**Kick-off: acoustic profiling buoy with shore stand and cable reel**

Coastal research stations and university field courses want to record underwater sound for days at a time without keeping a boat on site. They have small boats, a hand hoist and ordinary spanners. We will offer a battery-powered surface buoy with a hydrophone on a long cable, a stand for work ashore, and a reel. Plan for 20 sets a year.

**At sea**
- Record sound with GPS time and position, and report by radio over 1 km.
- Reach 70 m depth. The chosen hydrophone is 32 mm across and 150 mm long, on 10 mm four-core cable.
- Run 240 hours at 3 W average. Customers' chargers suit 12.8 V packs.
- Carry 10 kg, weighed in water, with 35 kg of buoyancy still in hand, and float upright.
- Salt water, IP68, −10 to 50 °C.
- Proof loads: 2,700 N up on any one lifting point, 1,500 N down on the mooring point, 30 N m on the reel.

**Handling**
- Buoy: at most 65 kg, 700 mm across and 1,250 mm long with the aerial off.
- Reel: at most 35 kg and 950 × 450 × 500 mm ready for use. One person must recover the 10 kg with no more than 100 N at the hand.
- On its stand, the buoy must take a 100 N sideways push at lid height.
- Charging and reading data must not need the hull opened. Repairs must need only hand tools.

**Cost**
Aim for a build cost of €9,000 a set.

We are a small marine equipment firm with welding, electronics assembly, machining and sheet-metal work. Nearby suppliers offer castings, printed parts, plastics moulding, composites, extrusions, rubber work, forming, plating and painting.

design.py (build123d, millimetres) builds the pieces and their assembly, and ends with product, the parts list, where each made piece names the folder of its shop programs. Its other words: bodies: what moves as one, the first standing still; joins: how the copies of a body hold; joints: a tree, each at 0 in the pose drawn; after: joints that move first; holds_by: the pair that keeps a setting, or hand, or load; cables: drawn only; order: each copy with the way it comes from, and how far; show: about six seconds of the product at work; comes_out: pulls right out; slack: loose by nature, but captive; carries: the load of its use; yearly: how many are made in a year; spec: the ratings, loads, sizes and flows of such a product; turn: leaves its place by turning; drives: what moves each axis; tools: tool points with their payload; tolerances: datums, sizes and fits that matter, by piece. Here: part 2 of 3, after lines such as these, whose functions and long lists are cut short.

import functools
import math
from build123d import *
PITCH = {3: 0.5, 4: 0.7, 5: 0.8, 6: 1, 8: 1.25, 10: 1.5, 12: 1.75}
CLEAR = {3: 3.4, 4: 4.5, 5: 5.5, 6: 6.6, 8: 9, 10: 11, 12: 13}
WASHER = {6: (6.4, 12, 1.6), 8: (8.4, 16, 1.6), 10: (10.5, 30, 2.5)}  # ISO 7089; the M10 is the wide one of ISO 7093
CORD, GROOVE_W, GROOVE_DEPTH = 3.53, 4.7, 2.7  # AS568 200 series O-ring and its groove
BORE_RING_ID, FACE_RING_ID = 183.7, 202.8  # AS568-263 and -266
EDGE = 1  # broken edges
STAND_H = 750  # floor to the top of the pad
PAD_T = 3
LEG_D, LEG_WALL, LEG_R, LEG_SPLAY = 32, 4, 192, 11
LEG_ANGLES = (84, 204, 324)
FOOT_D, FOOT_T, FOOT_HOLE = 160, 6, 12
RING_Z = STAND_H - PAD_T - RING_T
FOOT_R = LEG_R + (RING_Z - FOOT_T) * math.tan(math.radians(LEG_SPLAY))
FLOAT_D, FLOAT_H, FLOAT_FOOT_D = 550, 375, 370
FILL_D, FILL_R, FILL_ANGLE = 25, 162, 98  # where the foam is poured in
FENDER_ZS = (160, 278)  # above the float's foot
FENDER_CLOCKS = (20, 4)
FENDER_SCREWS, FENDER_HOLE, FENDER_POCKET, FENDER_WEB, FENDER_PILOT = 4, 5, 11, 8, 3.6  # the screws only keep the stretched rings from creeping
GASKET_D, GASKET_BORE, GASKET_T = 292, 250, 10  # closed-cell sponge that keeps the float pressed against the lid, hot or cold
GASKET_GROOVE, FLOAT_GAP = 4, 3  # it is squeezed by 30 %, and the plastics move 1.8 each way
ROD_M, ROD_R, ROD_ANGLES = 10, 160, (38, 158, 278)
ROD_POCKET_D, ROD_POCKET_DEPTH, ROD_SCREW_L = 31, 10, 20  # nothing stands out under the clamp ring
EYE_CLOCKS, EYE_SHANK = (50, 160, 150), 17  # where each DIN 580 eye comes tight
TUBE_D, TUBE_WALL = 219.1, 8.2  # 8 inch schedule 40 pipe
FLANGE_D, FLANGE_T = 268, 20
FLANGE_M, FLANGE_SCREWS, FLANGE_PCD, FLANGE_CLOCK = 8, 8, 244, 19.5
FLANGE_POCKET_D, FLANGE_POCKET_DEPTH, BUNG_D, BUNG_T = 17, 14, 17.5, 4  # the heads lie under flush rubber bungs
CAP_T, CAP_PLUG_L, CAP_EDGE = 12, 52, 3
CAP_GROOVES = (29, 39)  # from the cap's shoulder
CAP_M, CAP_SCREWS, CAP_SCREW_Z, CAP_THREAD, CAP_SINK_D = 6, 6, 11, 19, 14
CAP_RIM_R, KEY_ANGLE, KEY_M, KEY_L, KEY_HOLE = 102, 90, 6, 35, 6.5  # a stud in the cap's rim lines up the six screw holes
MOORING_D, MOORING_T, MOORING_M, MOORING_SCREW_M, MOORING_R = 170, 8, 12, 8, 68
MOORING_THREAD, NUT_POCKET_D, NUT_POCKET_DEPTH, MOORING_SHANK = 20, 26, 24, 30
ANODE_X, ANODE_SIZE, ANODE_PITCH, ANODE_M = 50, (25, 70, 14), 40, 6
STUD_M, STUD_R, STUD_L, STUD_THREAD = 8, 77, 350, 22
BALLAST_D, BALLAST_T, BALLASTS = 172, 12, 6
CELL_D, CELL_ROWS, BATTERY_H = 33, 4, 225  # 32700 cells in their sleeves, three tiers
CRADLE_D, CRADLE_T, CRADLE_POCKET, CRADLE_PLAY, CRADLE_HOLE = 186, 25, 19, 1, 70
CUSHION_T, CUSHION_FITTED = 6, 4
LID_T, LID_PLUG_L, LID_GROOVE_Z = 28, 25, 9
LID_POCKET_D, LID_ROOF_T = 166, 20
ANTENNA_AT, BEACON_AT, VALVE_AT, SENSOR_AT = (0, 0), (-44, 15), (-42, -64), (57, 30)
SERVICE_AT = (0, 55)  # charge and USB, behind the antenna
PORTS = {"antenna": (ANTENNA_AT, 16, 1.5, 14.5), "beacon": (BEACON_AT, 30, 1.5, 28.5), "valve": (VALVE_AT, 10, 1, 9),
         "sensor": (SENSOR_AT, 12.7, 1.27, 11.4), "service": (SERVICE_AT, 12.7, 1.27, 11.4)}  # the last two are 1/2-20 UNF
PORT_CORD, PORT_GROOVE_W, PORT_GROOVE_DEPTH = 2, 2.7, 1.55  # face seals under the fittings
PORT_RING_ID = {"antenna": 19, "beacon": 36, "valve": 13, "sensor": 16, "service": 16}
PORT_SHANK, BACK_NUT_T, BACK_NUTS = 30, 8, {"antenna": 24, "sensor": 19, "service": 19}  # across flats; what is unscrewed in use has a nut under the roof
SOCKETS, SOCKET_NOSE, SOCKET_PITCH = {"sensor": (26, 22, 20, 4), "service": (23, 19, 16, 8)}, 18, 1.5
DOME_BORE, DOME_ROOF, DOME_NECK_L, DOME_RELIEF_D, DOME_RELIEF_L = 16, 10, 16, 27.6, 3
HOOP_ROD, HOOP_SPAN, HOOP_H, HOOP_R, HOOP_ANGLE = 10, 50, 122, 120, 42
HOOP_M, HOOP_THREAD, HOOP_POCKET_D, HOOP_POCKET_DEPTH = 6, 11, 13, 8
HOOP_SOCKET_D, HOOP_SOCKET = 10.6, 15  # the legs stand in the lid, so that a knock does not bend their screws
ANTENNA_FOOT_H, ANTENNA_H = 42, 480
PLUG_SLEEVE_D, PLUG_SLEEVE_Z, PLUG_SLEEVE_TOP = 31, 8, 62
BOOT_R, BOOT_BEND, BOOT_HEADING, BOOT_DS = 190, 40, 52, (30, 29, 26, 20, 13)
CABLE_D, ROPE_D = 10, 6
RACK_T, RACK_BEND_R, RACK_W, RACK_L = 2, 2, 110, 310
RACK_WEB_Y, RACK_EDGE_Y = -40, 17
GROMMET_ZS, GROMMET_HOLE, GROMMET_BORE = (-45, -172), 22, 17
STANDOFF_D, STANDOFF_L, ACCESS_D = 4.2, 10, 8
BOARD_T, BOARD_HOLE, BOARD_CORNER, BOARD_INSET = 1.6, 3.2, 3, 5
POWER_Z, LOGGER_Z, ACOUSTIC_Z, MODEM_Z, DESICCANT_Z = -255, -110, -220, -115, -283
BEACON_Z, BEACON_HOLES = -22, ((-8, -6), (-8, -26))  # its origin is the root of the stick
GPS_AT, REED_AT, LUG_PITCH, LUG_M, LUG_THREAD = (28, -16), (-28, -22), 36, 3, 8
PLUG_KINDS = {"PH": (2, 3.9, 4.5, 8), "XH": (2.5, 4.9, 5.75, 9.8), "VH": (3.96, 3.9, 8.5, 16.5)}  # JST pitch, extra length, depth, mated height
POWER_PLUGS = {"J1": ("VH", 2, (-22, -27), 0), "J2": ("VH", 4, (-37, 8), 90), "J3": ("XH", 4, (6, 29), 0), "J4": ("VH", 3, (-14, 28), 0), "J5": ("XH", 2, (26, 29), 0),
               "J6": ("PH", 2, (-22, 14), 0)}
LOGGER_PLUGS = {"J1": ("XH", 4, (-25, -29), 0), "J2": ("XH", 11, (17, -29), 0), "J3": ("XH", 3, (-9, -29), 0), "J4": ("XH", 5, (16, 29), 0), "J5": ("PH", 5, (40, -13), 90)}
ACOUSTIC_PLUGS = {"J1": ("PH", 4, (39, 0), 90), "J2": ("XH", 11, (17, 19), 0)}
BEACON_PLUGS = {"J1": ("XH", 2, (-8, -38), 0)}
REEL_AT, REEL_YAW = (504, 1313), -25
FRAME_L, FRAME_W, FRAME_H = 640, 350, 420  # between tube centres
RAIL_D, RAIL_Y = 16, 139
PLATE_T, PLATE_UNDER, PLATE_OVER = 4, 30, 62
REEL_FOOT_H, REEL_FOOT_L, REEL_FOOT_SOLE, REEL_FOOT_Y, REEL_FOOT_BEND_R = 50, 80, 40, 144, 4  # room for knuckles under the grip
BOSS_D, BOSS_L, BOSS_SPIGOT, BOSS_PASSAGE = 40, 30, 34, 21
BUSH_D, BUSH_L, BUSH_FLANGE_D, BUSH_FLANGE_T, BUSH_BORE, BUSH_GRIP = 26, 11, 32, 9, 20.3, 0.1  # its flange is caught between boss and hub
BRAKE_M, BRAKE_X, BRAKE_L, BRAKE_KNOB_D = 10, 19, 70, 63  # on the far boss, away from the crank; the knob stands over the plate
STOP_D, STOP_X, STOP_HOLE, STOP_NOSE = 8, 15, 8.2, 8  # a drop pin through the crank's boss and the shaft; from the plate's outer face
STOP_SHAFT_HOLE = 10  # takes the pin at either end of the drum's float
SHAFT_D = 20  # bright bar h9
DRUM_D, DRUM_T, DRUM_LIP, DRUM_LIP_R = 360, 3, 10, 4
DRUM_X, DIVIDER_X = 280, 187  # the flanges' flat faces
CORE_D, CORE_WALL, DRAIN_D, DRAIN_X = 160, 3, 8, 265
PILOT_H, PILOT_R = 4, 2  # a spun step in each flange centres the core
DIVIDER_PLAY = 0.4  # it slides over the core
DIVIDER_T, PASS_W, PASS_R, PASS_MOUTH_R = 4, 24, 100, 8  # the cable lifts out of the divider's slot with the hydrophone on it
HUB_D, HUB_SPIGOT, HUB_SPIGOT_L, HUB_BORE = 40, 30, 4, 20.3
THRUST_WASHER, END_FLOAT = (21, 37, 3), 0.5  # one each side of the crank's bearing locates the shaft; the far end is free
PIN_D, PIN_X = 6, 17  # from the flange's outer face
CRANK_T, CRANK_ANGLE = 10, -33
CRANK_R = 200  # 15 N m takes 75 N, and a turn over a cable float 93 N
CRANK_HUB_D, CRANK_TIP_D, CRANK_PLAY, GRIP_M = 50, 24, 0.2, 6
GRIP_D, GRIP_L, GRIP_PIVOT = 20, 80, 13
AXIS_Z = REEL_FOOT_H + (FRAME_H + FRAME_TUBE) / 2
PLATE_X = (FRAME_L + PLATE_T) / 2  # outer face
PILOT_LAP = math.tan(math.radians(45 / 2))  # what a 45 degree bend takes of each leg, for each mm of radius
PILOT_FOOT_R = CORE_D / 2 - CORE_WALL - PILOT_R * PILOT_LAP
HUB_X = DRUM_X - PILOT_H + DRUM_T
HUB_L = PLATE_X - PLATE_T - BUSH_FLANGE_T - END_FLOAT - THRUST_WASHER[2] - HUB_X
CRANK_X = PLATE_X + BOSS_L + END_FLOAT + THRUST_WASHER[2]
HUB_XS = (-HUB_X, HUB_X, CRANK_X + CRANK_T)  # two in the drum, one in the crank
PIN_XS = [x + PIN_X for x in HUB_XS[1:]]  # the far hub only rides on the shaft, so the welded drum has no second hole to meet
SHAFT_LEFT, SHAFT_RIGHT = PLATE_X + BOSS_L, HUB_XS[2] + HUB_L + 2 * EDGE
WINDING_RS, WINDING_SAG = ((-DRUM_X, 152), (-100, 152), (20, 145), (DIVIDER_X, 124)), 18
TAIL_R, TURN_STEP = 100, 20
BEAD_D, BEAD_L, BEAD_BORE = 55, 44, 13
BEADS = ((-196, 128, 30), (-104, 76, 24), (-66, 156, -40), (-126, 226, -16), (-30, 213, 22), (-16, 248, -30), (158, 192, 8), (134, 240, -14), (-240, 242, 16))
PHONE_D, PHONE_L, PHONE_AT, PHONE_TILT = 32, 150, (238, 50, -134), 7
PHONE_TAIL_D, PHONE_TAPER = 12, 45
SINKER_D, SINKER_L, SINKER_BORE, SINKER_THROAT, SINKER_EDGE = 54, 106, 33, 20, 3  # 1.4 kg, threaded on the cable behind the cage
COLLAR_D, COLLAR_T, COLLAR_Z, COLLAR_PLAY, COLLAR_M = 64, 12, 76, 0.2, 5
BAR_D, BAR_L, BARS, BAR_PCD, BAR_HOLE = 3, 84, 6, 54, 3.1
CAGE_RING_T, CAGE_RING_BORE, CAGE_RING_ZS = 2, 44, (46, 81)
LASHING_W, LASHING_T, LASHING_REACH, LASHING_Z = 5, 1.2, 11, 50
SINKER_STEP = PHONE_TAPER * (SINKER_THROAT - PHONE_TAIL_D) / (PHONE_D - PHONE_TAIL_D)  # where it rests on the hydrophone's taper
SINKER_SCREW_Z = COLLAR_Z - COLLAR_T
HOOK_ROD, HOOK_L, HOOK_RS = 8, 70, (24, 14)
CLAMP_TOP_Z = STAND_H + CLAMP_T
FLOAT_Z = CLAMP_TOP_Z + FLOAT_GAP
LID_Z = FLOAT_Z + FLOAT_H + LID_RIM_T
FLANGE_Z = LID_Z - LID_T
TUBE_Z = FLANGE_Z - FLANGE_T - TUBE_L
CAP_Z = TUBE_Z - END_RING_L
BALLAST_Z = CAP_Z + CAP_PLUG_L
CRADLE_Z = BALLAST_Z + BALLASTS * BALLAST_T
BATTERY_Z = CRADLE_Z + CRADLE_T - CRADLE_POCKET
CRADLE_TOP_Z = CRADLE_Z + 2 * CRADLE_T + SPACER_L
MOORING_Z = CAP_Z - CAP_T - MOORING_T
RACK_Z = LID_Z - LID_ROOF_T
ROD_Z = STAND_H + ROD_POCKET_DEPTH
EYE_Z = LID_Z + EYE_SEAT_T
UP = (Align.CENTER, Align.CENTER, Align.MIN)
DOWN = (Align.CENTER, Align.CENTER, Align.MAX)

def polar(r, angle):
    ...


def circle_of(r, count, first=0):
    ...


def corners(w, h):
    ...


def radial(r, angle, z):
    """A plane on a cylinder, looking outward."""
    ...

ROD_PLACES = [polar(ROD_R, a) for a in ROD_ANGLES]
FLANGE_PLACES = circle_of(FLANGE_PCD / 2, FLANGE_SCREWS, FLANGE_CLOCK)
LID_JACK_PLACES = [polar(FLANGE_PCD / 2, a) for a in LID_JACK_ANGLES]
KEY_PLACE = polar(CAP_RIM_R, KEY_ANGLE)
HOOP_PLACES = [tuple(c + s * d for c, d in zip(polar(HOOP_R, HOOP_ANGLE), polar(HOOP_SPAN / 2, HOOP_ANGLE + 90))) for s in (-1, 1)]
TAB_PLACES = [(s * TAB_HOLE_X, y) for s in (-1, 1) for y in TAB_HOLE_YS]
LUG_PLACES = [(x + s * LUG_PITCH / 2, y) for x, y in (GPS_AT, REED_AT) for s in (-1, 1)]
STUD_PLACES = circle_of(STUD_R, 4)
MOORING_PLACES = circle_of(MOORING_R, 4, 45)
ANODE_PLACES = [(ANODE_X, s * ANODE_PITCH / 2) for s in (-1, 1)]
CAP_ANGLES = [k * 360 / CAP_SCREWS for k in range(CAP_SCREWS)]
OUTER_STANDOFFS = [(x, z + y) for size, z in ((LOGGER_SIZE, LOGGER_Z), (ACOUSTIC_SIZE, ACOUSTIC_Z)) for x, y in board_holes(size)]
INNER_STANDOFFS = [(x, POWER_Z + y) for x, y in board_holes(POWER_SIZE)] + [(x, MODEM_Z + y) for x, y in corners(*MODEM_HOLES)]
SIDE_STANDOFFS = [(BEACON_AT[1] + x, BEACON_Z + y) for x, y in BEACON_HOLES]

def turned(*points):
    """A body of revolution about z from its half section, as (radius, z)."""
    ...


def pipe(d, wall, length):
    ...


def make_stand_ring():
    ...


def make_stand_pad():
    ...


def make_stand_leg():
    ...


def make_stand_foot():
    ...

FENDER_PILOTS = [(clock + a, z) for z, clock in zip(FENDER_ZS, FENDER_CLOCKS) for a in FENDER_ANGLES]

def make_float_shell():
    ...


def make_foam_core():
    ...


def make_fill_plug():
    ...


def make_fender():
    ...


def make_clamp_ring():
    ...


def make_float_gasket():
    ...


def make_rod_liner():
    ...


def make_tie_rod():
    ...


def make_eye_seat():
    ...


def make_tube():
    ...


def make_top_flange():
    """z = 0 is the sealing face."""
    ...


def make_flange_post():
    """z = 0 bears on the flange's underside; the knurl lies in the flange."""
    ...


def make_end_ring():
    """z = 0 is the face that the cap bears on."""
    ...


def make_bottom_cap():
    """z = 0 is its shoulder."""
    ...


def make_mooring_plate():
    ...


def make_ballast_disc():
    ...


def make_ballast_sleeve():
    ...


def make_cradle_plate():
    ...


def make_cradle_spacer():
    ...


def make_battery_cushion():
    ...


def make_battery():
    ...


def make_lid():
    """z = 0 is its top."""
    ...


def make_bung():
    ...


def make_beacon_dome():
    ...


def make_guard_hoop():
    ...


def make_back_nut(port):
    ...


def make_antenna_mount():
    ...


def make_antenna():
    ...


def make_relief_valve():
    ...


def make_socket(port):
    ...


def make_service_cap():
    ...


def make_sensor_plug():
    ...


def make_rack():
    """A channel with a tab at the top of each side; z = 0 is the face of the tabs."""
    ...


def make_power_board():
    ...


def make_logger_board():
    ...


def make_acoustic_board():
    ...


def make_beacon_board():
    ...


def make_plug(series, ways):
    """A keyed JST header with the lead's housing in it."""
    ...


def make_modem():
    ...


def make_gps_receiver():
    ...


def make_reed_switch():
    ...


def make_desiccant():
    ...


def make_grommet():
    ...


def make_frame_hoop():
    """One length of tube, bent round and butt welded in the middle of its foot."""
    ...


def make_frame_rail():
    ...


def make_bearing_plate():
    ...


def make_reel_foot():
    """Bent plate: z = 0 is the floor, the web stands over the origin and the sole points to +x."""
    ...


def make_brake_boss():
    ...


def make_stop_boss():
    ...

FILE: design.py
def make_stop_pin():
    """z = 0 is its shoulder; the two locking balls in its nose are left off."""
    r, tip = STOP_D / 2, -BOSS_D - STOP_NOSE
    return turned((0, tip), (r - EDGE, tip), (r, tip + EDGE), (r, 0), (7, 0), (7, 4), (5.5, 8), (5.5, 14), (7, 18), (7, 22), (3, 22), (3, 26), (0, 26))


def make_bush():
    """z = 0 bears on the boss."""
    body, lead = (BUSH_D + BUSH_GRIP) / 2, EDGE / 2
    with BuildPart() as bush:
        add(turned((BUSH_BORE / 2, -BUSH_FLANGE_T), (BUSH_FLANGE_D / 2, -BUSH_FLANGE_T), (BUSH_FLANGE_D / 2, 0), (body, 0), (body, BUSH_L - lead), (body - lead, BUSH_L),
                   (BUSH_BORE / 2 + lead, BUSH_L), (BUSH_BORE / 2, BUSH_L - lead)))
    return bush.part


def make_reel_shaft():
    with BuildPart() as shaft:
        with BuildSketch(Plane.XY.offset(-SHAFT_LEFT)):
            Circle(SHAFT_D / 2)
        extrude(amount=SHAFT_LEFT + SHAFT_RIGHT)
        chamfer(shaft.edges().filter_by(GeomType.CIRCLE), EDGE / 2)
        with Locations(*[radial(0, 90, x) for x in PIN_XS]):
            Hole(PIN_D / 2, SHAFT_D)
        with Locations(radial(0, 90, PLATE_X + STOP_X)):
            Hole(STOP_SHAFT_HOLE / 2, SHAFT_D)
    return shaft.part


def drum_flange_section():
    """z = 0 is the face toward the cable; the pilot stands out of it at 45 degrees, and the lip turns away from it."""
    rim, bore, foot, lap = DRUM_D / 2, HUB_SPIGOT / 2 + 0.1, PILOT_FOOT_R, PILOT_LAP
    corners_and_radii = [((bore, -PILOT_H), 0), ((foot - PILOT_H, -PILOT_H), PILOT_R + DRUM_T), ((foot, 0), PILOT_R), ((rim, 0), DRUM_LIP_R + DRUM_T), ((rim, DRUM_LIP), 0),
                         ((rim - DRUM_T, DRUM_LIP), 0), ((rim - DRUM_T, DRUM_T), DRUM_LIP_R), ((foot - DRUM_T * lap, DRUM_T), PILOT_R + DRUM_T),
                         ((foot - PILOT_H - DRUM_T * lap, DRUM_T - PILOT_H), PILOT_R), ((bore, DRUM_T - PILOT_H), 0)]
    with BuildSketch(Plane.XZ) as section:
        Polygon(*[corner for corner, _ in corners_and_radii], align=None)
        for corner, radius in corners_and_radii:
            if radius:
                fillet(section.vertices().sort_by_distance(corner)[0], radius)
    return section.sketch


def make_drum_flange():
    """A spun dish."""
    with BuildPart() as flange:
        revolve(drum_flange_section(), axis=Axis.Z)
    return flange.part


def make_drum_divider():
    with BuildPart() as divider:
        with BuildSketch() as outline:
            Circle(DRUM_D / 2)
            with Locations((PASS_R + DRUM_D / 4, 0)):
                SlotCenterToCenter(DRUM_D / 2, PASS_W, mode=Mode.SUBTRACT)
            fillet(outline.vertices().group_by(Axis.X)[-1], PASS_MOUTH_R)
            Circle((CORE_D + DIVIDER_PLAY) / 2, mode=Mode.SUBTRACT)
        extrude(amount=DIVIDER_T)
    return divider.part


def make_drum_core():
    with BuildPart() as core:
        with Locations((0, 0, -DRUM_X)):
            add(pipe(CORE_D, CORE_WALL, 2 * DRUM_X))
        with Locations(radial(0, 90, -DRAIN_X), radial(0, 90, DRAIN_X)):
            Hole(DRAIN_D / 2)
    return core.part


def make_hub():
    """z = 0 bears on the flange."""
    lead = EDGE / 2
    with BuildPart() as hub:
        add(turned((HUB_BORE / 2 + lead, -HUB_SPIGOT_L), (HUB_SPIGOT / 2 - lead, -HUB_SPIGOT_L), (HUB_SPIGOT / 2, lead - HUB_SPIGOT_L), (HUB_SPIGOT / 2, 0), (HUB_D / 2, 0),
                   (HUB_D / 2, HUB_L - EDGE), (HUB_D / 2 - EDGE, HUB_L), (HUB_BORE / 2 + lead, HUB_L), (HUB_BORE / 2, HUB_L - lead), (HUB_BORE / 2, lead - HUB_SPIGOT_L)))
        with Locations(radial(0, 90, PIN_X)):
            Hole(PIN_D / 2, HUB_D)
    return hub.part


def make_crank_arm():
    lean = math.degrees(math.acos((CRANK_HUB_D - CRANK_TIP_D) / 2 / CRANK_R))
    (hx, hy), (tx, ty) = polar(CRANK_HUB_D / 2, lean), polar(CRANK_TIP_D / 2, lean)
    with BuildPart() as arm:
        with BuildSketch():
            with BuildLine():
                ThreePointArc((hx, hy), (-CRANK_HUB_D / 2, 0), (hx, -hy))
                Line((hx, -hy), (CRANK_R + tx, -ty))
                ThreePointArc((CRANK_R + tx, -ty), (CRANK_R + CRANK_TIP_D / 2, 0), (CRANK_R + tx, ty))
                Line((CRANK_R + tx, ty), (hx, hy))
            make_face()
            Circle((HUB_SPIGOT + CRANK_PLAY) / 2, mode=Mode.SUBTRACT)
            with Locations((CRANK_R, 0)):
                Circle(GRIP_M / 2, mode=Mode.SUBTRACT)
        extrude(amount=CRANK_T)
    return arm.part


def make_grip_base():
    """The fixed half of the fold-away handle: a stud with a tongue."""
    with BuildPart() as base:
        Cylinder(GRIP_M / 2, CRANK_T, align=DOWN)
        Cylinder(7, 2, align=UP)
        Box(8, 5, GRIP_PIVOT + 4, align=UP)
        with Locations(Location((0, 0, GRIP_PIVOT), (90, 0, 0))):
            Cylinder(2, GRIP_D - 6)
    return base.part


def make_grip():
    """Its moving half; the origin is the pivot."""
    with BuildPart() as grip:
        add(turned((0, -6), (8, -6), (8, 10), (GRIP_D / 2, GRIP_L * 0.6), (GRIP_D / 2, GRIP_L - 4), (GRIP_D / 2 - 3, GRIP_L), (0, GRIP_L)))
        Box(GRIP_D, 5.2, 14, mode=Mode.SUBTRACT)
        Cylinder(2.03, GRIP_D, rotation=(90, 0, 0), mode=Mode.SUBTRACT)
    return grip.part


def make_brake_screw():
    """DIN 6336 star knob on a stud with a brass tip; z = 0 is the tip."""
    with BuildPart() as screw:
        add(turned((0, 0), (3.5, 0), (3.5, 2), (BRAKE_M / 2, 3), (BRAKE_M / 2, BRAKE_L), (13, BRAKE_L), (13, BRAKE_L + 22), (0, BRAKE_L + 22)))
        with BuildSketch(Plane.XY.offset(BRAKE_L + 22)) as star:
            Circle(BRAKE_KNOB_D / 2)
            with PolarLocations(BRAKE_KNOB_D / 2 + 4, 7):
                Circle(10, mode=Mode.SUBTRACT)
            fillet(star.vertices(), 4)
        extrude(amount=18)
    return screw.part


def winding_radius(x):
    (x0, r0), (x1, r1) = next(pair for pair in zip(WINDING_RS, WINDING_RS[1:]) if x <= pair[1][0] or pair[1] == WINDING_RS[-1])
    return r0 + (r1 - r0) * (x - x0) / (x1 - x0)


def on_winding(x, angle, over=0):
    """A point on the wound cable, in the reel's frame."""
    y, z = polar(winding_radius(x) + over, angle)
    return x, y, z - WINDING_SAG


def slanted_turn(x, angle, slant, k):
    """The place along the drum and the angle of the k-th point of a turn that starts at x, angle."""
    return x + slant * math.sin(math.radians(TURN_STEP * k)), angle + TURN_STEP * k


def bead_place(x, angle, slant):
    """z along the float's bore, x away from the drum."""
    before, after = (Vector(on_winding(*slanted_turn(x, angle, slant, k))) for k in (-1, 1))
    bore, out = (after - before).normalized(), Vector(0, *polar(1, angle))
    return Plane(on_winding(x, angle, CABLE_D / 2), x_dir=out - bore * out.dot(bore), z_dir=bore).location


def coil(start, end, radius, sag):
    """Close turns of cable about x, from start to end, on the drum's core."""
    turns = int((end - start) // CABLE_D)
    xs = [start + (end - start) * k / turns for k in range(turns + 1)]
    with BuildPart() as wound:
        with BuildSketch(Plane.XY.offset(-sag)):
            with BuildLine():
                for a, b in zip(xs, xs[1:]):
                    ThreePointArc((a, radius(a) - 4), ((a + b) / 2, radius((a + b) / 2)), (b, radius(b) - 4))
                Polyline((end, radius(end) - 4), (end, 0), (start, 0), (start, radius(start) - 4))
            make_face()
        revolve(axis=Axis((0, 0, -sag), (1, 0, 0)))
        Cylinder(CORE_D / 2, FRAME_L, rotation=(0, 90, 0), mode=Mode.SUBTRACT)
    return wound.part


def bead_body():
    with BuildPart() as body:
        Sphere(BEAD_D / 2)
        Box(BEAD_D, BEAD_D, BEAD_L, mode=Mode.INTERSECT)
    return body.part


def make_cable_winding():
    with BuildPart() as winding:
        add(coil(-DRUM_X, DIVIDER_X, winding_radius, WINDING_SAG))
        with Locations(*[bead_place(*b) for b in BEADS]):
            add(bead_body(), mode=Mode.SUBTRACT)
    return winding.part


def make_lashing():
    """A cable tie round the sinker and the outer turns of the cable."""
    with BuildPart() as tie:
        with BuildSketch(), Locations((0, LASHING_REACH / 2)):
            SlotCenterToCenter(LASHING_REACH, SINKER_D + 2 * LASHING_T, rotation=90)
            SlotCenterToCenter(LASHING_REACH, SINKER_D, rotation=90, mode=Mode.SUBTRACT)
        extrude(amount=LASHING_W / 2, both=True)
    return tie.part


def phone_place():
    return Pos(PHONE_AT) * Rot(90 - PHONE_TILT, 0, 0)


def make_tail_cable():
    with BuildPart() as winding:
        add(coil(DIVIDER_X + DIVIDER_T, DRUM_X, lambda x: TAIL_R, 0))
        with Locations(phone_place() * Pos(0, 0, LASHING_Z)):
            add(make_lashing(), mode=Mode.SUBTRACT)
    return winding.part


def make_cable_float():
    with BuildPart() as bead:
        add(bead_body())
        Hole(BEAD_BORE / 2)
    return bead.part


def make_hydrophone():
    """Potted ceramic, preamplifier and pressure sensor; the cable leaves at z = 0."""
    r = PHONE_D / 2
    with BuildPart() as phone:
        add(turned((0, 0), (PHONE_TAIL_D / 2, 0), (r, PHONE_TAPER), (r, COLLAR_Z + COLLAR_T + 6), (r - 4, COLLAR_Z + COLLAR_T + 12), (r - 4, PHONE_L), (0, PHONE_L)))
        fillet(phone.edges().sort_by(Axis.Z)[-1], r - 5)
        with Locations(radial(r - 4, 180, COLLAR_Z + COLLAR_T + 18)):
            Hole(1.5, 4)  # the pressure port
    return phone.part


def make_sinker():
    """In the hydrophone's own frame: it ends at the cage's collar."""
    r, throat, tail = SINKER_D / 2, SINKER_THROAT / 2, COLLAR_Z - SINKER_L
    with BuildPart() as sinker:
        add(turned((throat + SINKER_EDGE, tail), (r - SINKER_EDGE, tail), (r, tail + SINKER_EDGE), (r, COLLAR_Z - EDGE), (r - EDGE, COLLAR_Z), (SINKER_BORE / 2 + EDGE, COLLAR_Z),
                   (SINKER_BORE / 2, COLLAR_Z - EDGE), (SINKER_BORE / 2, SINKER_STEP), (throat, SINKER_STEP), (throat, tail + SINKER_EDGE)))
        with Locations(radial(r, 0, SINKER_SCREW_Z)):
            Hole(COLLAR_M / 2, r)
    return sinker.part


def make_cage_collar():
    with BuildPart() as collar:
        Cylinder(COLLAR_D / 2, COLLAR_T, align=UP)
        with Locations((0, 0, COLLAR_T)):
            Hole((PHONE_D + COLLAR_PLAY) / 2)
            with Locations(*circle_of(BAR_PCD / 2, BARS, 30)):
                Hole(BAR_HOLE / 2)
        with Locations(radial(COLLAR_D / 2, 0, COLLAR_T / 2)):
            Hole(COLLAR_M / 2, COLLAR_D / 2)
    return collar.part


def make_cage_bar():
    with BuildPart() as bar:
        Cylinder(BAR_D / 2, BAR_L, align=UP)
    return bar.part


def make_cage_ring():
    with BuildPart() as ring:
        with BuildSketch():
            Circle(COLLAR_D / 2)
            Circle(CAGE_RING_BORE / 2, mode=Mode.SUBTRACT)
            with Locations(*circle_of(BAR_PCD / 2, BARS, 30)):
                Circle(BAR_HOLE / 2, mode=Mode.SUBTRACT)
        extrude(amount=CAGE_RING_T)
    return ring.part


# ================================================================ standard parts
def hexagon_socket(across, z, depth):
    with BuildPart() as key:
        with BuildSketch(Plane.XY.offset(z)):
            RegularPolygon(across / 2, 6, major_radius=False)
        extrude(amount=-depth)
    return key.part


def make_cap_screw(m, length):
    head, key = {3: (5.5, 2.5), 5: (8.5, 4), 6: (10, 5), 8: (13, 6)}[m]  # ISO 4762
    with BuildPart() as screw:
        Cylinder(head / 2, m, align=UP)
        chamfer(screw.edges().sort_by(Axis.Z)[-1], m / 10)
        Cylinder(m / 2, length, align=DOWN)
        add(hexagon_socket(key, m, m * 0.55), mode=Mode.SUBTRACT)
    return screw.part


def make_countersunk_screw(length):
    with BuildPart() as screw:  # ISO 10642 M6
        add(turned((0, 0), (0, -length), (3, -length), (3, -3.72), (6.72, 0)))
        add(hexagon_socket(4, 0, 2.6), mode=Mode.SUBTRACT)
    return screw.part


def make_tapping_screw(length):
    with BuildPart() as screw:  # 4.8 pan head
        add(turned((0, 4), (0, -length), (0.5, -length), (2.4, 3.8 - length), (2.4, 0), (4.55, 0), (4.55, 2.3), (3, 4)))
        with Locations((0, 0, 4)):
            Box(4.6, 1, 2, align=DOWN, mode=Mode.SUBTRACT)
            Box(1, 4.6, 2, align=DOWN, mode=Mode.SUBTRACT)
    return screw.part


def make_set_screw(m, length):
    with BuildPart() as screw:
        Cylinder(m / 2, length, align=DOWN)
        chamfer(screw.edges().sort_by(Axis.Z)[0], 0.6)
        add(hexagon_socket(m / 2, 0, m / 2), mode=Mode.SUBTRACT)
    return screw.part


def make_rod(m, length):
    with BuildPart() as rod:
        Cylinder(m / 2, length, align=DOWN)
    return rod.part


def make_lock_nut(m):
    across, body, height = {8: (13, 6.8, 9.2), 10: (16, 8.4, 11.4), 12: (18, 10.8, 14.4)}[m]  # ISO 7040
    with BuildPart() as nut:
        with BuildSketch():
            RegularPolygon(across / 2, 6, major_radius=False)
        extrude(amount=body)
        Cylinder(across / 2 - 0.5, height, align=UP)
        Hole(m / 2)
    return nut.part


def make_rod_screw():
    with BuildPart() as screw:  # ISO 4017 M10
        with BuildSketch():
            RegularPolygon(8, 6, major_radius=False)
        extrude(amount=6.4)
        Cylinder(ROD_M / 2, ROD_SCREW_L, align=DOWN)
    return screw.part


def make_washer(bore, outside, thickness):
    return pipe(outside, (outside - bore) / 2, thickness)


def make_o_ring(bore, cord):
    with BuildPart() as ring:
        Torus((bore + cord) / 2, cord / 2)
    return ring.part


def eye(outside, inside, collar, height):
    """The ring and collar of DIN 580; the ring lies in the xz plane."""
    with BuildPart() as forging:
        with Locations((0, 0, height - outside / 2)):
            Torus((outside + inside) / 4, (outside - inside) / 4, rotation=(90, 0, 0))
        Cone(collar / 2, collar / 2 - 2, height - (outside + inside) / 2 + 1, align=UP)
    return forging.part


def make_eye_bolt(m, shank):
    with BuildPart() as bolt:
        add(eye(*{10: (45, 25, 25, 45), 12: (54, 30, 30, 53)}[m]))
        Cylinder(m / 2, shank, align=DOWN)
    return bolt.part


def make_anode():
    with BuildPart() as anode:
        Box(*ANODE_SIZE, align=UP)
        fillet(anode.edges().filter_by(Axis.Z), 10)
        with Locations(*[(0, y, ANODE_SIZE[2]) for _, y in ANODE_PLACES]):
            CounterBoreHole(CLEAR[ANODE_M] / 2, 6, 5)
    return anode.part


def make_snap_hook():
    """A pear-shaped hook with a screw gate; the origin is the middle of its small end."""
    big, small = HOOK_RS
    lean = math.degrees(math.acos((small - big) / HOOK_L))
    (sx, sy), (bx, by) = polar(small, lean), polar(big, lean)
    with BuildPart() as hook:
        with BuildLine() as path:
            ThreePointArc((sx, sy), (-small, 0), (sx, -sy))
            Line((sx, -sy), (HOOK_L + bx, -by))
            ThreePointArc((HOOK_L + bx, -by), (HOOK_L + big, 0), (HOOK_L + bx, by))
            gate = Line((HOOK_L + bx, by), (sx, sy))
        with BuildSketch(Plane(gate @ 0, z_dir=gate % 0)):
            Circle(HOOK_ROD / 2)
        sweep(path=path.wire())
        with Locations(Plane(gate @ 0.3, z_dir=gate % 0)):
            Cylinder(HOOK_ROD * 0.85, 36)
    return hook.part


# ================================================================ places
def at(place, z, turn=0):
    return Location((*place, z), (0, 0, turn))


def hanging(place, z):
    return Location((*place, z), (180, 0, 0))


def reel_end(side, x):
    """On the reel's axis with z outward and y up; side is 1 at the crank, -1 at the other end."""
    return REEL * Plane((side * x, 0, 0), x_dir=(0, side, 0), z_dir=(side, 0, 0)).location


def plug_places(series, ways):
    return [board * Location((*place, BOARD_T), (0, 0, turn)) for board, plugs in BOARDS for kind, n, place, turn in plugs.values() if (kind, n) == (series, ways)]


REEL = at(REEL_AT, AXIS_Z, REEL_YAW)
RACK = at((0, 0), RACK_Z)
OUTER_FACE = RACK * Plane((0, RACK_WEB_Y + RACK_T, 0), x_dir=(1, 0, 0), z_dir=(0, -1, 0)).location  # each from the sheet's far face
INNER_FACE = RACK * Plane((0, RACK_WEB_Y, 0), x_dir=(-1, 0, 0), z_dir=(0, 1, 0)).location
SIDE_FACE = RACK * Plane((-RACK_W / 2, 0, 0), x_dir=(0, 1, 0), z_dir=(1, 0, 0)).location
STANDOFFS = [face * Pos(p) for face, places in ((OUTER_FACE, OUTER_STANDOFFS), (INNER_FACE, INNER_STANDOFFS), (SIDE_FACE, SIDE_STANDOFFS)) for p in places]
LOGGER = OUTER_FACE * Pos(0, LOGGER_Z, STANDOFF_L)
ACOUSTIC = OUTER_FACE * Pos(0, ACOUSTIC_Z, STANDOFF_L)
POWER = INNER_FACE * Pos(0, POWER_Z, STANDOFF_L)
MODEM = INNER_FACE * Pos(0, MODEM_Z, STANDOFF_L)
BEACON = SIDE_FACE * Pos(BEACON_AT[1], BEACON_Z, STANDOFF_L)
BOARDS = ((POWER, POWER_PLUGS), (LOGGER, LOGGER_PLUGS), (ACOUSTIC, ACOUSTIC_PLUGS), (BEACON, BEACON_PLUGS))
SENSOR_PLUG = at(SENSOR_AT, LID_Z + PLUG_SLEEVE_Z, BOOT_HEADING)
SHAFT = reel_end(1, 0) * Rot(0, 0, CRANK_ANGLE)
CRANK = SHAFT * Pos(0, 0, CRANK_X)
GRIP = CRANK * Pos(CRANK_R, 0, CRANK_T + GRIP_PIVOT)
BRAKE = REEL * Pos(-PLATE_X - BRAKE_X, 0, SHAFT_D / 2)
STOP_BOSS = SHAFT * Pos(0, 0, PLATE_X)
STOP = STOP_BOSS * radial(BOSS_D / 2, 90, STOP_X).location
HUBS = [SHAFT * Pos(0, 0, x) * Rot(0, 180 * (x < 0), 0) for x in HUB_XS]
PHONE = REEL * phone_place()
COLLAR = PHONE * Pos(0, 0, COLLAR_Z)
HOOK = Location((10, -135, 690), (90, 0, 222))
LOOSE_BEAD = Plane((268, 1084, BEAD_D / 2), z_dir=(4, 2, 1)).location
PLUG_NAMES = {"Battery plug": ("VH", 2), "Modem plug": ("VH", 3), "Charge plug": ("VH", 4), "Two-way plug": ("XH", 2), "Three-way plug": ("XH", 3), "Four-way plug": ("XH", 4),
              "Five-way plug": ("XH", 5), "Eleven-way plug": ("XH", 11), "Switch plug": ("PH", 2), "Hydrophone plug": ("PH", 4), "USB plug": ("PH", 5)}
BEAD_PLACES = [*[REEL * bead_place(*b) for b in BEADS], LOOSE_BEAD]

if __name__ == "__main__":
    leg, foot, fender, liner = make_stand_leg(), make_stand_foot(), make_fender(), make_rod_liner()
    ballast, cradle, spacer = make_ballast_disc(), make_cradle_plate(), make_cradle_spacer()
    frame_hoop, rail, plate, bush, reel_foot = make_frame_hoop(), make_frame_rail(), make_bearing_plate(), make_bush(), make_reel_foot()
    drum_flange, hub, bead, bar, cage_ring = make_drum_flange(), make_hub(), make_cable_float(), make_cage_bar(), make_cage_ring()
    tie_rod, eye_seat, lifting_eye, rod_screw = make_tie_rod(), make_eye_seat(), make_eye_bolt(ROD_M, EYE_SHANK), make_rod_screw()
    post, grommet, bung, socket_nut = make_flange_post(), make_grommet(), make_bung(), make_back_nut("sensor")
    washer = {m: make_washer(*sizes) for m, sizes in WASHER.items()}
    nut = {m: make_lock_nut(m) for m in (STUD_M, MOORING_M)}
    screw = {size: make_cap_screw(*size) for size in ((3, 8), (5, 12), (6, 16), (8, 25), (8, 35))}
    fender_screw, cap_screw, collar_screw, stud = make_tapping_screw(19), make_countersunk_screw(30), make_set_screw(COLLAR_M, 12), make_rod(STUD_M, STUD_L)
    plugs = {name: [place * make_plug(*kind) for place in plug_places(*kind)] for name, kind in PLUG_NAMES.items()}
    standoff, spring_pin, thrust_washer = make_washer(3, STANDOFF_D, STANDOFF_L), pipe(PIN_D, 1.2, HUB_D), make_washer(*THRUST_WASHER)
    bore_ring = make_o_ring(BORE_RING_ID, CORD)
    port_ring = {name: at(PORTS[name][0], LID_Z - PORT_GROOVE_DEPTH / 2) * make_o_ring(bore, PORT_CORD) for name, bore in PORT_RING_ID.items()}
    assembly = Compound(children=[
        at((0, 0), RING_Z) * make_stand_ring(),  # Stand ring-1
        at((0, 0), STAND_H - PAD_T) * make_stand_pad(),  # Stand pad-1
        *[at(polar(FOOT_R, a), FOOT_T, a) * Rot(0, -LEG_SPLAY, 0) * leg for a in LEG_ANGLES],  # Stand leg
        *[at(polar(FOOT_R, a), 0) * foot for a in LEG_ANGLES],  # Stand foot
        at((0, 0), FLOAT_Z) * make_float_shell(),  # Float shell-1
        *[at(p, FLOAT_Z) * liner for p in ROD_PLACES],  # Rod liner
        at((0, 0), FLOAT_Z) * make_foam_core(),  # Foam core-1
        at(polar(FILL_R, FILL_ANGLE), FLOAT_Z) * make_fill_plug(),  # Fill plug-1
        *[at((0, 0), FLOAT_Z + z, clock) * fender for z, clock in zip(FENDER_ZS, FENDER_CLOCKS)],  # Fender
        *[radial(FLOAT_D / 2 + FENDER_WEB, a, FLOAT_Z + z).location * fender_screw for a, z in FENDER_PILOTS],  # Fender screw
        at((0, 0), STAND_H) * make_clamp_ring(),  # Clamp ring-1
        at((0, 0), (CLAMP_TOP_Z - GASKET_GROOVE + FLOAT_Z - GASKET_T) / 2) * make_float_gasket(),  # Float gasket-1
        *[at(p, ROD_Z, a) * tie_rod for p, a in zip(ROD_PLACES, ROD_ANGLES)],  # Tie rod
        *[hanging(p, ROD_Z) * washer[ROD_M] for p in ROD_PLACES],  # Rod washer
        *[hanging(p, ROD_Z - WASHER[ROD_M][2]) * rod_screw for p in ROD_PLACES],  # Rod screw
        *[at(p, LID_Z) * eye_seat for p in ROD_PLACES],  # Eye seat
        *[at(p, EYE_Z, clock) * lifting_eye for p, clock in zip(ROD_PLACES, EYE_CLOCKS)],  # Lifting eye
        at((0, 0), TUBE_Z) * make_tube(),  # Tube-1
        at((0, 0), FLANGE_Z) * make_top_flange(),  # Top flange-1
        *[at(p, FLANGE_Z - FLANGE_T) * post for p in FLANGE_PLACES],  # Flange post
        at((0, 0), CAP_Z) * make_end_ring(),  # End ring-1
        at((0, 0), CAP_Z) * make_bottom_cap(),  # Bottom cap-1
        hanging(KEY_PLACE, CAP_Z - CAP_T) * make_set_screw(KEY_M, KEY_L),  # Cap key-1
        *[at((0, 0), z + GROOVE_W / 2) * bore_ring for z in (*[CAP_Z + g for g in CAP_GROOVES], FLANGE_Z - LID_GROOVE_Z - GROOVE_W)],  # Bore O-ring
        at((0, 0), FLANGE_Z - GROOVE_DEPTH / 2) * make_o_ring(FACE_RING_ID, CORD),  # Face O-ring-1
        *[radial(TUBE_D / 2 - 0.28, a, CAP_Z + CAP_SCREW_Z).location * cap_screw for a in CAP_ANGLES],  # Cap screw
        *[at(p, LID_Z - FLANGE_POCKET_DEPTH) * washer[FLANGE_M] for p in FLANGE_PLACES],  # Flange washer
        *[at(p, LID_Z - FLANGE_POCKET_DEPTH + WASHER[FLANGE_M][2]) * screw[8, 35] for p in FLANGE_PLACES],  # Flange screw
        *[at(p, LID_Z) * bung for p in FLANGE_PLACES + LID_JACK_PLACES],  # Bung
        at((0, 0), MOORING_Z) * make_mooring_plate(),  # Mooring plate-1
        hanging((0, 0), MOORING_Z) * Rot(0, 0, 90) * make_eye_bolt(MOORING_M, MOORING_SHANK),  # Mooring eye-1
        at((0, 0), MOORING_Z + MOORING_T) * nut[MOORING_M],  # Mooring nut-1
        *[hanging(p, MOORING_Z) * screw[8, 25] for p in MOORING_PLACES],  # Mooring screw
        hanging((ANODE_X, 0), MOORING_Z) * make_anode(),  # Anode-1
        *[hanging(p, MOORING_Z - ANODE_SIZE[2] + 5) * screw[6, 16] for p in ANODE_PLACES],  # Anode screw
        *[at(p, BALLAST_Z - STUD_THREAD + 2 + STUD_L) * stud for p in STUD_PLACES],  # Ballast stud
        *[at((0, 0), BALLAST_Z + k * BALLAST_T) * ballast for k in range(BALLASTS)],  # Ballast disc
        at((0, 0), BALLAST_Z) * make_ballast_sleeve(),  # Ballast sleeve-1
        at((0, 0), CRADLE_Z) * cradle,  # Cradle plate-1
        hanging((0, 0), CRADLE_TOP_Z) * cradle,  # Cradle plate-2
        *[at(p, CRADLE_Z + CRADLE_T) * spacer for p in STUD_PLACES],  # Cradle spacer
        at((0, 0), BATTERY_Z) * make_battery(),  # Battery-1
        at((0, 0), BATTERY_Z + BATTERY_H - (CUSHION_T - CUSHION_FITTED) / 2) * make_battery_cushion(),  # Battery cushion-1
        *[at(p, CRADLE_TOP_Z) * washer[STUD_M] for p in STUD_PLACES],  # Stud washer
        *[at(p, CRADLE_TOP_Z + WASHER[STUD_M][2]) * nut[STUD_M] for p in STUD_PLACES],  # Stud nut
        at((0, 0), LID_Z) * make_lid(),  # Lid-1
        port_ring["antenna"],  # Antenna O-ring-1
        port_ring["beacon"],  # Dome O-ring-1
        port_ring["valve"],  # Valve O-ring-1
        *[port_ring[name] for name in SOCKETS],  # Socket O-ring
        at(ANTENNA_AT, LID_Z) * make_antenna_mount(),  # Antenna mount-1
        at(ANTENNA_AT, LID_Z + ANTENNA_FOOT_H) * make_antenna(),  # Antenna-1
        at(BEACON_AT, LID_Z) * make_beacon_dome(),  # Beacon dome-1
        at(VALVE_AT, LID_Z, 30) * make_relief_valve(),  # Vent valve-1
        at(SENSOR_AT, LID_Z) * make_socket("sensor"),  # Sensor socket-1
        at(SERVICE_AT, LID_Z) * make_socket("service"),  # Service socket-1
        hanging(ANTENNA_AT, RACK_Z) * make_back_nut("antenna"),  # Antenna nut-1
        *[hanging(p, RACK_Z) * socket_nut for p in (SENSOR_AT, SERVICE_AT)],  # Socket nut
        SENSOR_PLUG * make_sensor_plug(),  # Sensor plug-1
        at(SERVICE_AT, LID_Z + PLUG_SLEEVE_Z) * make_service_cap(),  # Service cap-1
        at(polar(HOOP_R, HOOP_ANGLE), LID_Z - HOOP_SOCKET, HOOP_ANGLE + 90) * make_guard_hoop(),  # Guard hoop-1
        *[hanging(p, FLANGE_Z + HOOP_POCKET_DEPTH) * washer[HOOP_M] for p in HOOP_PLACES],  # Hoop washer
        *[hanging(p, FLANGE_Z + HOOP_POCKET_DEPTH - WASHER[HOOP_M][2]) * screw[6, 16] for p in HOOP_PLACES],  # Hoop screw
        at(GPS_AT, RACK_Z) * make_gps_receiver(),  # GPS receiver-1
        at(REED_AT, RACK_Z) * make_reed_switch(),  # Reed switch-1

        *[hanging(p, RACK_Z - BOARD_T) * screw[3, 8] for p in LUG_PLACES],  # Lug screw
        RACK * make_rack(),  # Rack-1
        *[hanging(p, RACK_Z - RACK_T) * screw[5, 12] for p in TAB_PLACES],  # Rack screw
        *[place * standoff for place in STANDOFFS],  # Standoff
        *[place * Pos(0, 0, STANDOFF_L + BOARD_T) * screw[3, 8] for place in STANDOFFS],  # Board screw
        *[OUTER_FACE * Pos(0, z) * grommet for z in GROMMET_ZS],  # Grommet
        POWER * make_power_board(),  # Power board-1
        LOGGER * make_logger_board(),  # Logger board-1
        ACOUSTIC * make_acoustic_board(),  # Acoustic board-1
        BEACON * make_beacon_board(),  # Beacon board-1
        MODEM * make_modem(),  # Radio modem-1
        OUTER_FACE * Pos(0, DESICCANT_Z, RACK_T) * make_desiccant(),  # Desiccant-1
        *[plug for plug in plugs["Battery plug"]],  # Battery plug
        *[plug for plug in plugs["Modem plug"]],  # Modem plug
        *[plug for plug in plugs["Charge plug"]],  # Charge plug
        *[plug for plug in plugs["Two-way plug"]],  # Two-way plug
        *[plug for plug in plugs["Three-way plug"]],  # Three-way plug
        *[plug for plug in plugs["Four-way plug"]],  # Four-way plug
        *[plug for plug in plugs["Five-way plug"]],  # Five-way plug
        *[plug for plug in plugs["Eleven-way plug"]],  # Eleven-way plug
        *[plug for plug in plugs["Switch plug"]],  # Switch plug
        *[plug for plug in plugs["Hydrophone plug"]],  # Hydrophone plug
        *[plug for plug in plugs["USB plug"]],  # USB plug
        *[REEL * Pos(s * FRAME_L / 2, 0) * frame_hoop for s in (-1, 1)],  # Frame hoop
        *[REEL * Pos(0, y, z) * Rot(90, 0, 0) * rail for y, z in corners(2 * RAIL_Y, FRAME_H)],  # Frame rail
        *[reel_end(s, PLATE_X - PLATE_T) * plate for s in (-1, 1)],  # Bearing plate
        *[REEL * Pos(x, y, -AXIS_Z) * Rot(0, 0, 180 * (x > 0)) * reel_foot for x, y in corners(FRAME_L, 2 * REEL_FOOT_Y)],  # Reel foot
        STOP_BOSS * make_stop_boss(),  # Stop boss-1
        reel_end(-1, PLATE_X) * make_brake_boss(),  # Brake boss-1
        *[reel_end(s, PLATE_X - PLATE_T) * bush for s in (-1, 1)],  # Bush
        BRAKE * make_brake_screw(),  # Brake screw-1
        STOP * make_stop_pin(),  # Stop pin-1
        SHAFT * make_reel_shaft(),  # Reel shaft-1
        *[reel_end(s, DRUM_X) * drum_flange for s in (-1, 1)],  # Drum flange
        reel_end(1, DIVIDER_X) * make_drum_divider(),  # Drum divider-1
        reel_end(1, 0) * make_drum_core(),  # Drum core-1
        *[place * hub for place in HUBS],  # Hub
        *[place * Pos(0, HUB_D / 2, PIN_X) * Rot(90, 0, 0) * spring_pin for place in HUBS[1:]],  # Spring pin
        *[SHAFT * Pos(0, 0, x) * thrust_washer for x in (HUB_X + HUB_L, CRANK_X - THRUST_WASHER[2])],  # Thrust washer
        CRANK * make_crank_arm(),  # Crank arm-1
        CRANK * Pos(CRANK_R, 0, CRANK_T) * make_grip_base(),  # Grip base-1
        GRIP * Rot(0, -90, 0) * make_grip(),  # Crank grip-1
        REEL * make_cable_winding(),  # Cable winding-1
        REEL * make_tail_cable(),  # Tail cable-1
        *[place * bead for place in BEAD_PLACES],  # Cable float
        PHONE * make_hydrophone(),  # Hydrophone-1
        PHONE * make_sinker(),  # Sinker-1
        PHONE * Pos(0, 0, LASHING_Z) * make_lashing(),  # Lashing-1
        COLLAR * make_cage_collar(),  # Cage collar-1
        *[COLLAR * Pos(p) * bar for p in circle_of(BAR_PCD / 2, BARS, 30)],  # Cage bar
        *[COLLAR * Pos(0, 0, z) * cage_ring for z in CAGE_RING_ZS],  # Cage ring
        *[PHONE * radial(PHONE_D / 2 + 12, 0, z).location * collar_screw for z in (COLLAR_Z + COLLAR_T / 2, SINKER_SCREW_Z)],  # Collar screw
        HOOK * make_snap_hook(),  # Snap hook-1
    ])


def made(name, material, finish):
    return {name: {"folder": name.lower().replace(" ", "_"), "material": material, "finish": finish}}


def copies(name, count, first=1):
    return [f"{name}-{k}" for k in range(first, first + count)]


def thread(male, d, pitch, z0, z1, place=(0, 0)):
    return {"male": male, "d": d, "pitch": pitch, "from": [*place, z0], "to": [*place, z1]}


def port_thread(name, length):
    return thread(True, *PORTS[name][1:3], 0, -length)


def sleeve_thread(name, on_socket):
    start = PLUG_SLEEVE_Z * on_socket
    return thread(on_socket, SOCKETS[name][2], SOCKET_PITCH, start, start + SOCKET_NOSE)


def point(place, x=0, y=0, z=0):
    return [round(v, 2) for v in (place * Pos(x, y, z)).position]


def way(place, x=0, y=0, z=1):
    return [round(v, 5) for v in (place * Pos(x, y, z)).position - place.position]


def a4(name):
    return {"bought": name, "material": "stainless steel 316", "finish": "stainless steel"}


def nitrile(bore, cord):
    return {"bought": f"ORING {bore}x{cord}", "material": "rubber NBR", "finish": "black rubber"}


def jst(series, ways):
    return {"bought": f"JST {series} {ways}-way keyed header and plug", "material": "PA6", "finish": "white plastic", "grams": 1}


ALUMINIUM, STAINLESS, STEEL, ACETAL = "aluminium 6061-T6", "stainless steel 316", "mild steel S235", "acetal (POM)"
# The machine screws and the crank grip's stud carry a nylon locking patch (DIN 267-28), which their names leave out
# The fender screws go in with sealant, the back nuts with threadlocker, and the O-rings and the reel's shaft with grease
PIECES = {
    **made("Stand ring", ALUMINIUM, "aluminium"), **made("Stand pad", "rubber EPDM", "black rubber"),
    **made("Stand leg", ALUMINIUM, "aluminium"), **made("Stand foot", ALUMINIUM, "aluminium"),
    **made("Float shell", "HDPE", "#f2cc0c plastic"), **made("Fill plug", "HDPE", "#f2cc0c plastic"),
    **made("Rod liner", "HDPE", "black plastic"), **made("Clamp ring", ACETAL, "black plastic"), **made("Float gasket", "foam", "black foam"),
    **made("Tie rod", STAINLESS, "stainless steel"), **made("Eye seat", STAINLESS, "stainless steel"), **made("Flange post", STAINLESS, "stainless steel"),
    **made("Tube", "PVC", "black plastic"), **made("Top flange", "PVC", "black plastic"), **made("End ring", "PVC", "black plastic"),
    **made("Bottom cap", ACETAL, "black plastic"), **made("Mooring plate", STAINLESS, "stainless steel"),
    **made("Ballast disc", STEEL, "zinc steel"), **made("Ballast sleeve", "PVC", "grey plastic"), **made("Cradle plate", ACETAL, "white plastic"),
    **made("Cradle spacer", ALUMINIUM, "aluminium"), **made("Battery cushion", "foam", "dark grey foam"),
    **made("Lid", ACETAL, "black plastic"), **made("Beacon dome", "PC", "clear"), **made("Guard hoop", STAINLESS, "black paint"),
    **made("Rack", "aluminium 5052-H32", "aluminium"),
    **made("Power board", "FR4", "green plastic"), **made("Logger board", "FR4", "green plastic"),
    **made("Acoustic board", "FR4", "green plastic"), **made("Beacon board", "FR4", "black plastic"),
    **made("Frame hoop", STEEL, "black paint"), **made("Frame rail", STEEL, "black paint"),
    **made("Bearing plate", STEEL, "black paint"), **made("Brake boss", STEEL, "black paint"), **made("Stop boss", STEEL, "black paint"),
    **made("Reel foot", STEEL, "black paint"), **made("Bush", ACETAL, "black plastic"), **made("Drum divider", "aluminium 5052-H32", "#38393b paint"),
    **made("Reel shaft", STAINLESS, "stainless steel"), **made("Crank arm", ALUMINIUM, "#38393b paint"),
    **made("Drum flange", "aluminium 5052-H32", "#38393b paint"), **made("Drum core", ALUMINIUM, "#38393b paint"),
    **made("Hub", ALUMINIUM, "#38393b paint"), **made("Sinker", STAINLESS, "stainless steel"),
    **made("Cage collar", STAINLESS, "stainless steel"), **made("Cage bar", STAINLESS, "stainless steel"), **made("Cage ring", STAINLESS, "stainless steel"),
    "Foam core": {"bought": "two-part rigid polyurethane pouring resin, rises to 40 kg/m3", "material": "resin", "finish": "#e8dcae plastic", "grams": 2250},
    "Fender": {"bought": "extruded EPDM rub rail profile 45 x 25, cut 2 % short and vulcanised endless", "material": "rubber EPDM", "finish": "black rubber", "grams": 1600},
    "Fender screw": a4("TAPPING 4.8x19"), "Rod screw": a4(f"ISO4017 M{ROD_M}x{ROD_SCREW_L}"), "Rod washer": {**a4("wide washer ISO 7093 M10 A4"), "grams": 12},
    "Lifting eye": {**a4("eye bolt DIN 580 M10 A4"), "grams": 110, "threads": [thread(True, ROD_M, PITCH[ROD_M], 0, -EYE_SHANK)]},
    "Bore O-ring": nitrile(BORE_RING_ID, CORD), "Face O-ring": nitrile(FACE_RING_ID, CORD),
    "Antenna O-ring": nitrile(PORT_RING_ID["antenna"], PORT_CORD), "Dome O-ring": nitrile(PORT_RING_ID["beacon"], PORT_CORD),
    "Valve O-ring": nitrile(PORT_RING_ID["valve"], PORT_CORD), "Socket O-ring": nitrile(PORT_RING_ID["sensor"], PORT_CORD),
    "Cap screw": a4("ISO10642 M6x30"), "Cap key": a4(f"ISO4026 M{KEY_M}x{KEY_L}"), "Flange washer": a4("ISO7089 M8"), "Flange screw": a4("ISO4762 M8x35"),
    "Bung": {"bought": f"flush rubber bung for a {FLANGE_POCKET_D} mm hole", "material": "rubber EPDM", "finish": "black rubber", "grams": 1},
    "Mooring eye": {**a4(f"long-shank eye bolt DIN 580 M12 x {MOORING_SHANK} A4"), "grams": 180, "threads": [thread(True, MOORING_M, PITCH[MOORING_M], 0, -MOORING_SHANK)]},
    "Mooring nut": a4("ISO7040 M12"), "Mooring screw": a4("ISO4762 M8x25"), "Anode screw": a4("ISO4762 M6x16"),
    "Anode": {"bought": "zinc anode 70 x 25 x 14, two holes", "material": "zinc", "finish": "zinc", "grams": 150},
    "Ballast stud": a4(f"ROD M{STUD_M}x{STUD_L}"), "Stud washer": a4("ISO7089 M8"), "Stud nut": a4("ISO7040 M8"),
    "Battery": {"bought": "LiFePO4 battery pack 4S12P 12.8 V 69 Ah with BMS protection that blocks charging below 0 C, thermistor and 10 A fuse", "finish": "blue plastic", "grams": 7000},
    "Antenna mount": {"bought": "sealed N-type coaxial bulkhead 50 ohm, M16x1.5", "material": "brass C360", "finish": "brass", "grams": 150,
                      "threads": [port_thread("antenna", PORT_SHANK), thread(True, 15.8, 1.06, ANTENNA_FOOT_H, ANTENNA_FOOT_H + 10)]},
    "Antenna": {"bought": "marine whip antenna 900 MHz, N plug", "finish": "black rubber", "grams": 110, "threads": [thread(False, 15.8, 1.06, 0, 12)]},
    "Vent valve": {**a4("pressure relief vent and vacuum test valve 0.35 bar, M10x1"), "grams": 35, "threads": [port_thread("valve", 12)]},
    "Sensor socket": {"bought": "wet-mate bulkhead connector, 4 contacts, 10 A, 1/2-20 UNF", "material": "brass C360", "finish": "brass", "grams": 85,
                      "threads": [port_thread("sensor", PORT_SHANK), sleeve_thread("sensor", True)]},
    "Service socket": {"bought": "wet-mate bulkhead connector, 8 contacts, 5 A, for USB 2.0, 1/2-20 UNF", "material": "brass C360", "finish": "brass", "grams": 65,
                       "threads": [port_thread("service", PORT_SHANK), sleeve_thread("service", True)]},
    "Antenna nut": a4("ISO4035 M16x1.5"), "Socket nut": {**a4("jam nut 1/2-20 UNF"), "grams": 12, "threads": [thread(False, *PORTS["sensor"][1:3], 0, BACK_NUT_T)]},
    "Sensor plug": {"bought": "wet-mate cable plug, 4 contacts, with locking sleeve and bend boot", "finish": "black rubber", "grams": 140, "threads": [sleeve_thread("sensor", False)]},
    "Service cap": {"bought": "wet-mate dummy plug, 8 contacts, with locking sleeve", "finish": "black rubber", "grams": 15, "threads": [sleeve_thread("service", False)]},
    "Hoop washer": a4("ISO7089 M6"), "Hoop screw": a4("ISO4762 M6x16"), "Rack screw": a4("ISO4762 M5x12"), "Board screw": a4("ISO4762 M3x8"), "Lug screw": a4("ISO4762 M3x8"),
    "Standoff": {"bought": f"STANDOFF M3x{STANDOFF_L}"},
    "GPS receiver": {"bought": "GPS receiver with patch antenna and timing pulse, 3.3 V 0.1 W", "finish": "#c9b99a plastic", "grams": 14},
    "Reed switch": {"bought": "bistable reed switch, flat pack, set on and off by a magnet", "finish": "black plastic", "grams": 4},
    "Grommet": {"bought": "rubber grommet 22 x 17 for 2 mm sheet", "material": "rubber EPDM", "finish": "black rubber", "grams": 2},
    "Radio modem": {"bought": "radio modem 900 MHz 1 W, 9 to 30 V, serial", "material": ALUMINIUM, "finish": "blue paint", "grams": 110},
    "Desiccant": {"bought": "silica gel sachet 25 g, self-adhesive", "finish": "white plastic", "grams": 25},
    **{name: jst(*kind) for name, kind in PLUG_NAMES.items()},
    "Brake screw": {"bought": f"star knob DIN 6336 {BRAKE_KNOB_D}, stainless stud M{BRAKE_M} x {BRAKE_L} with brass tip", "material": STAINLESS, "finish": "black plastic", "grams": 95,
                    "threads": [thread(True, BRAKE_M, PITCH[BRAKE_M], 3, BRAKE_L)]},
    "Stop pin": {**a4(f"ball-lock pin {STOP_D} x {BOSS_D}"), "grams": 45},
    "Thrust washer": {"bought": f"NYLON M{SHAFT_D}", "finish": "black plastic"},
    "Spring pin": {**a4(f"spring pin ISO 8752 {PIN_D}x{HUB_D}"), "grams": 6},
    "Grip base": {**a4("fold-away revolving handle 80 mm, M6, with detent"), "grams": 12, "threads": [thread(True, GRIP_M, PITCH[GRIP_M], 0, -CRANK_T)]},
    "Crank grip": {"bought": "fold-away revolving handle 80 mm, M6, with detent", "finish": "black plastic", "grams": 45},
    "Cable winding": {"bought": "aramid-reinforced polyurethane cable 10 mm, 4 cores, 80 m, with 6 mm rope", "finish": "#1450c8 rubber", "grams": 10000},
    "Tail cable": {"bought": "low-noise hydrophone cable 10 mm, 4 cores, 10 m", "finish": "black rubber", "grams": 1100},
    "Cable float": {"bought": "rigid cable float 55 x 44", "finish": "#e8401c plastic", "grams": 25},
    "Hydrophone": {"bought": "hydrophone -180 dB re 1 V/uPa, 10 Hz to 50 kHz, with 30 dB preamplifier and depth sensor 0 to 100 m, 5 V", "finish": "black plastic", "grams": 260},
    "Lashing": {"bought": "releasable cable tie, nylon band 5 x 300", "material": "PA6", "finish": "black plastic", "grams": 1, "flexible": True},
    "Collar screw": a4("ISO4026 M5x12"),
    "Snap hook": {**a4("screw-gate snap hook 8 x 115"), "grams": 130},
}

PIECES["Beacon dome"]["threads"] = [thread(True, *PORTS["beacon"][1:3], -DOME_RELIEF_L, -DOME_NECK_L)]
PIECES["Lid"]["threads"] = [thread(False, *PORTS["beacon"][1:3], 0, -LID_ROOF_T, BEACON_AT)]
PIECES["Bottom cap"]["threads"] = [thread(False, STUD_M, PITCH[STUD_M], CAP_PLUG_L, CAP_PLUG_L - STUD_THREAD, p) for p in STUD_PLACES]


# ================================================================ cables
def cable(d, finish, *stops):
    """Each stop is (body, point) or (body, point, direction); a direction left out follows the neighbours."""
    points = [Vector(*stop[1]) for stop in stops]
    ways = [Vector(*stop[2]) if len(stop) > 2 else (points[min(k + 1, len(stops) - 1)] - points[k]).normalized() + (points[k] - points[max(k - 1, 0)]).normalized()
            if 0 < k < len(stops) - 1 else points[min(k + 1, len(stops) - 1)] - points[max(k - 1, 0)] for k, stop in enumerate(stops)]
    return {"d": d, "finish": finish, "through": [[stop[0], [round(v, 1) for v in p], [round(v, 3) for v in w.normalized()]] for stop, p, w in zip(stops, points, ways)]}


def inside(x, y, z, *direction):
    """A stop in the tube, measured from the top of the rack."""
    return "buoy", (x, y, RACK_Z + z), *direction


def on_lid(x, y, z, *direction):
    return "buoy", (x, y, LID_Z + z), *direction


def round_float(r, angle, z):
    return "buoy", (*polar(r, angle), CLAMP_TOP_Z + z)


def socket_of(board, plugs, reference, leaving):
    series, _, place, _ = plugs[reference]
    return "buoy", point(board, *place, BOARD_T + PLUG_KINDS[series][3]), way(board, z=leaving)


def loose_turn(x, angle, slant, d, finish, bead="drum"):
    """A turn that crosses the close ones at a slant, through its own float and over the others."""
    stops = []
    for k in range(360 // TURN_STEP + 1):
        place = slanted_turn(x, angle, slant, k)
        near = min((Vector(on_winding(*place)) - Vector(on_winding(*b[:2]))).length for b in BEADS if b[:2] != (x, angle))
        rise = max(0, min(BEAD_D / 2 + d / 2, 1.5 * BEAD_D - 1.4 * near)) if k * TURN_STEP % 360 else 0
        stops.append(("drum" if k * TURN_STEP % 360 else bead, point(REEL, *on_winding(*place, CABLE_D / 2 + rise))))
    return cable(d, finish, *stops)


def wraps(knot, turns):
    """Rope wound round x."""
    return [("buoy", point(knot, (k / 4 - turns / 2) * (ROPE_D + 1), *polar(ROPE_D + 2, 90 * k))) for k in range(4 * turns + 1)]


def knot_place(angle, side):
    return at(polar(ROD_R + 39, angle + side), LID_Z + 12, angle + side)


def bridle_knot(angle, clock, side, tail):
    """Through a lifting eye, and three times round the rope's own standing part; the tail lies or stands up."""
    ring, knot = at(polar(ROD_R, angle), EYE_Z + 16, clock), knot_place(angle, side)
    loop = [point(knot, -16, 5, 2), point(ring, 14, 13, -2), point(ring, 4, 0, 2), point(ring, 14, -13, -2), point(knot, -12, -3, 1), point(knot, 16, 0, -2)]
    return cable(ROPE_D, ROPE, ("buoy", point(knot, *tail)), *wraps(knot, 3)[::-1], *[("buoy", p) for p in loop])


def hitch(r, angle, z):
    """A knot in a hanging rope, with its short tail."""
    knot = at(polar(r, angle), CLAMP_TOP_Z + z) * Rot(0, 90, 0)
    return cable(ROPE_D, ROPE, *wraps(knot, 3), ("buoy", point(knot, 20, 0, 30)))


BLUE, ROPE, GREY, RED, BLACK = "#1a62e0 rubber", "white plastic", "#9a9ca2 plastic", "red rubber", "black rubber"
TO_BACK, TO_FRONT, RISING, FALLING = (0, 1, 0), (0, -1, 0), (0, 0, 1), (0, 0, -1)
AXLE, BACK_AXLE, ACROSS = way(REEL, 1, 0, 0), way(REEL, -1, 0, 0), way(REEL, 0, 1, 0)
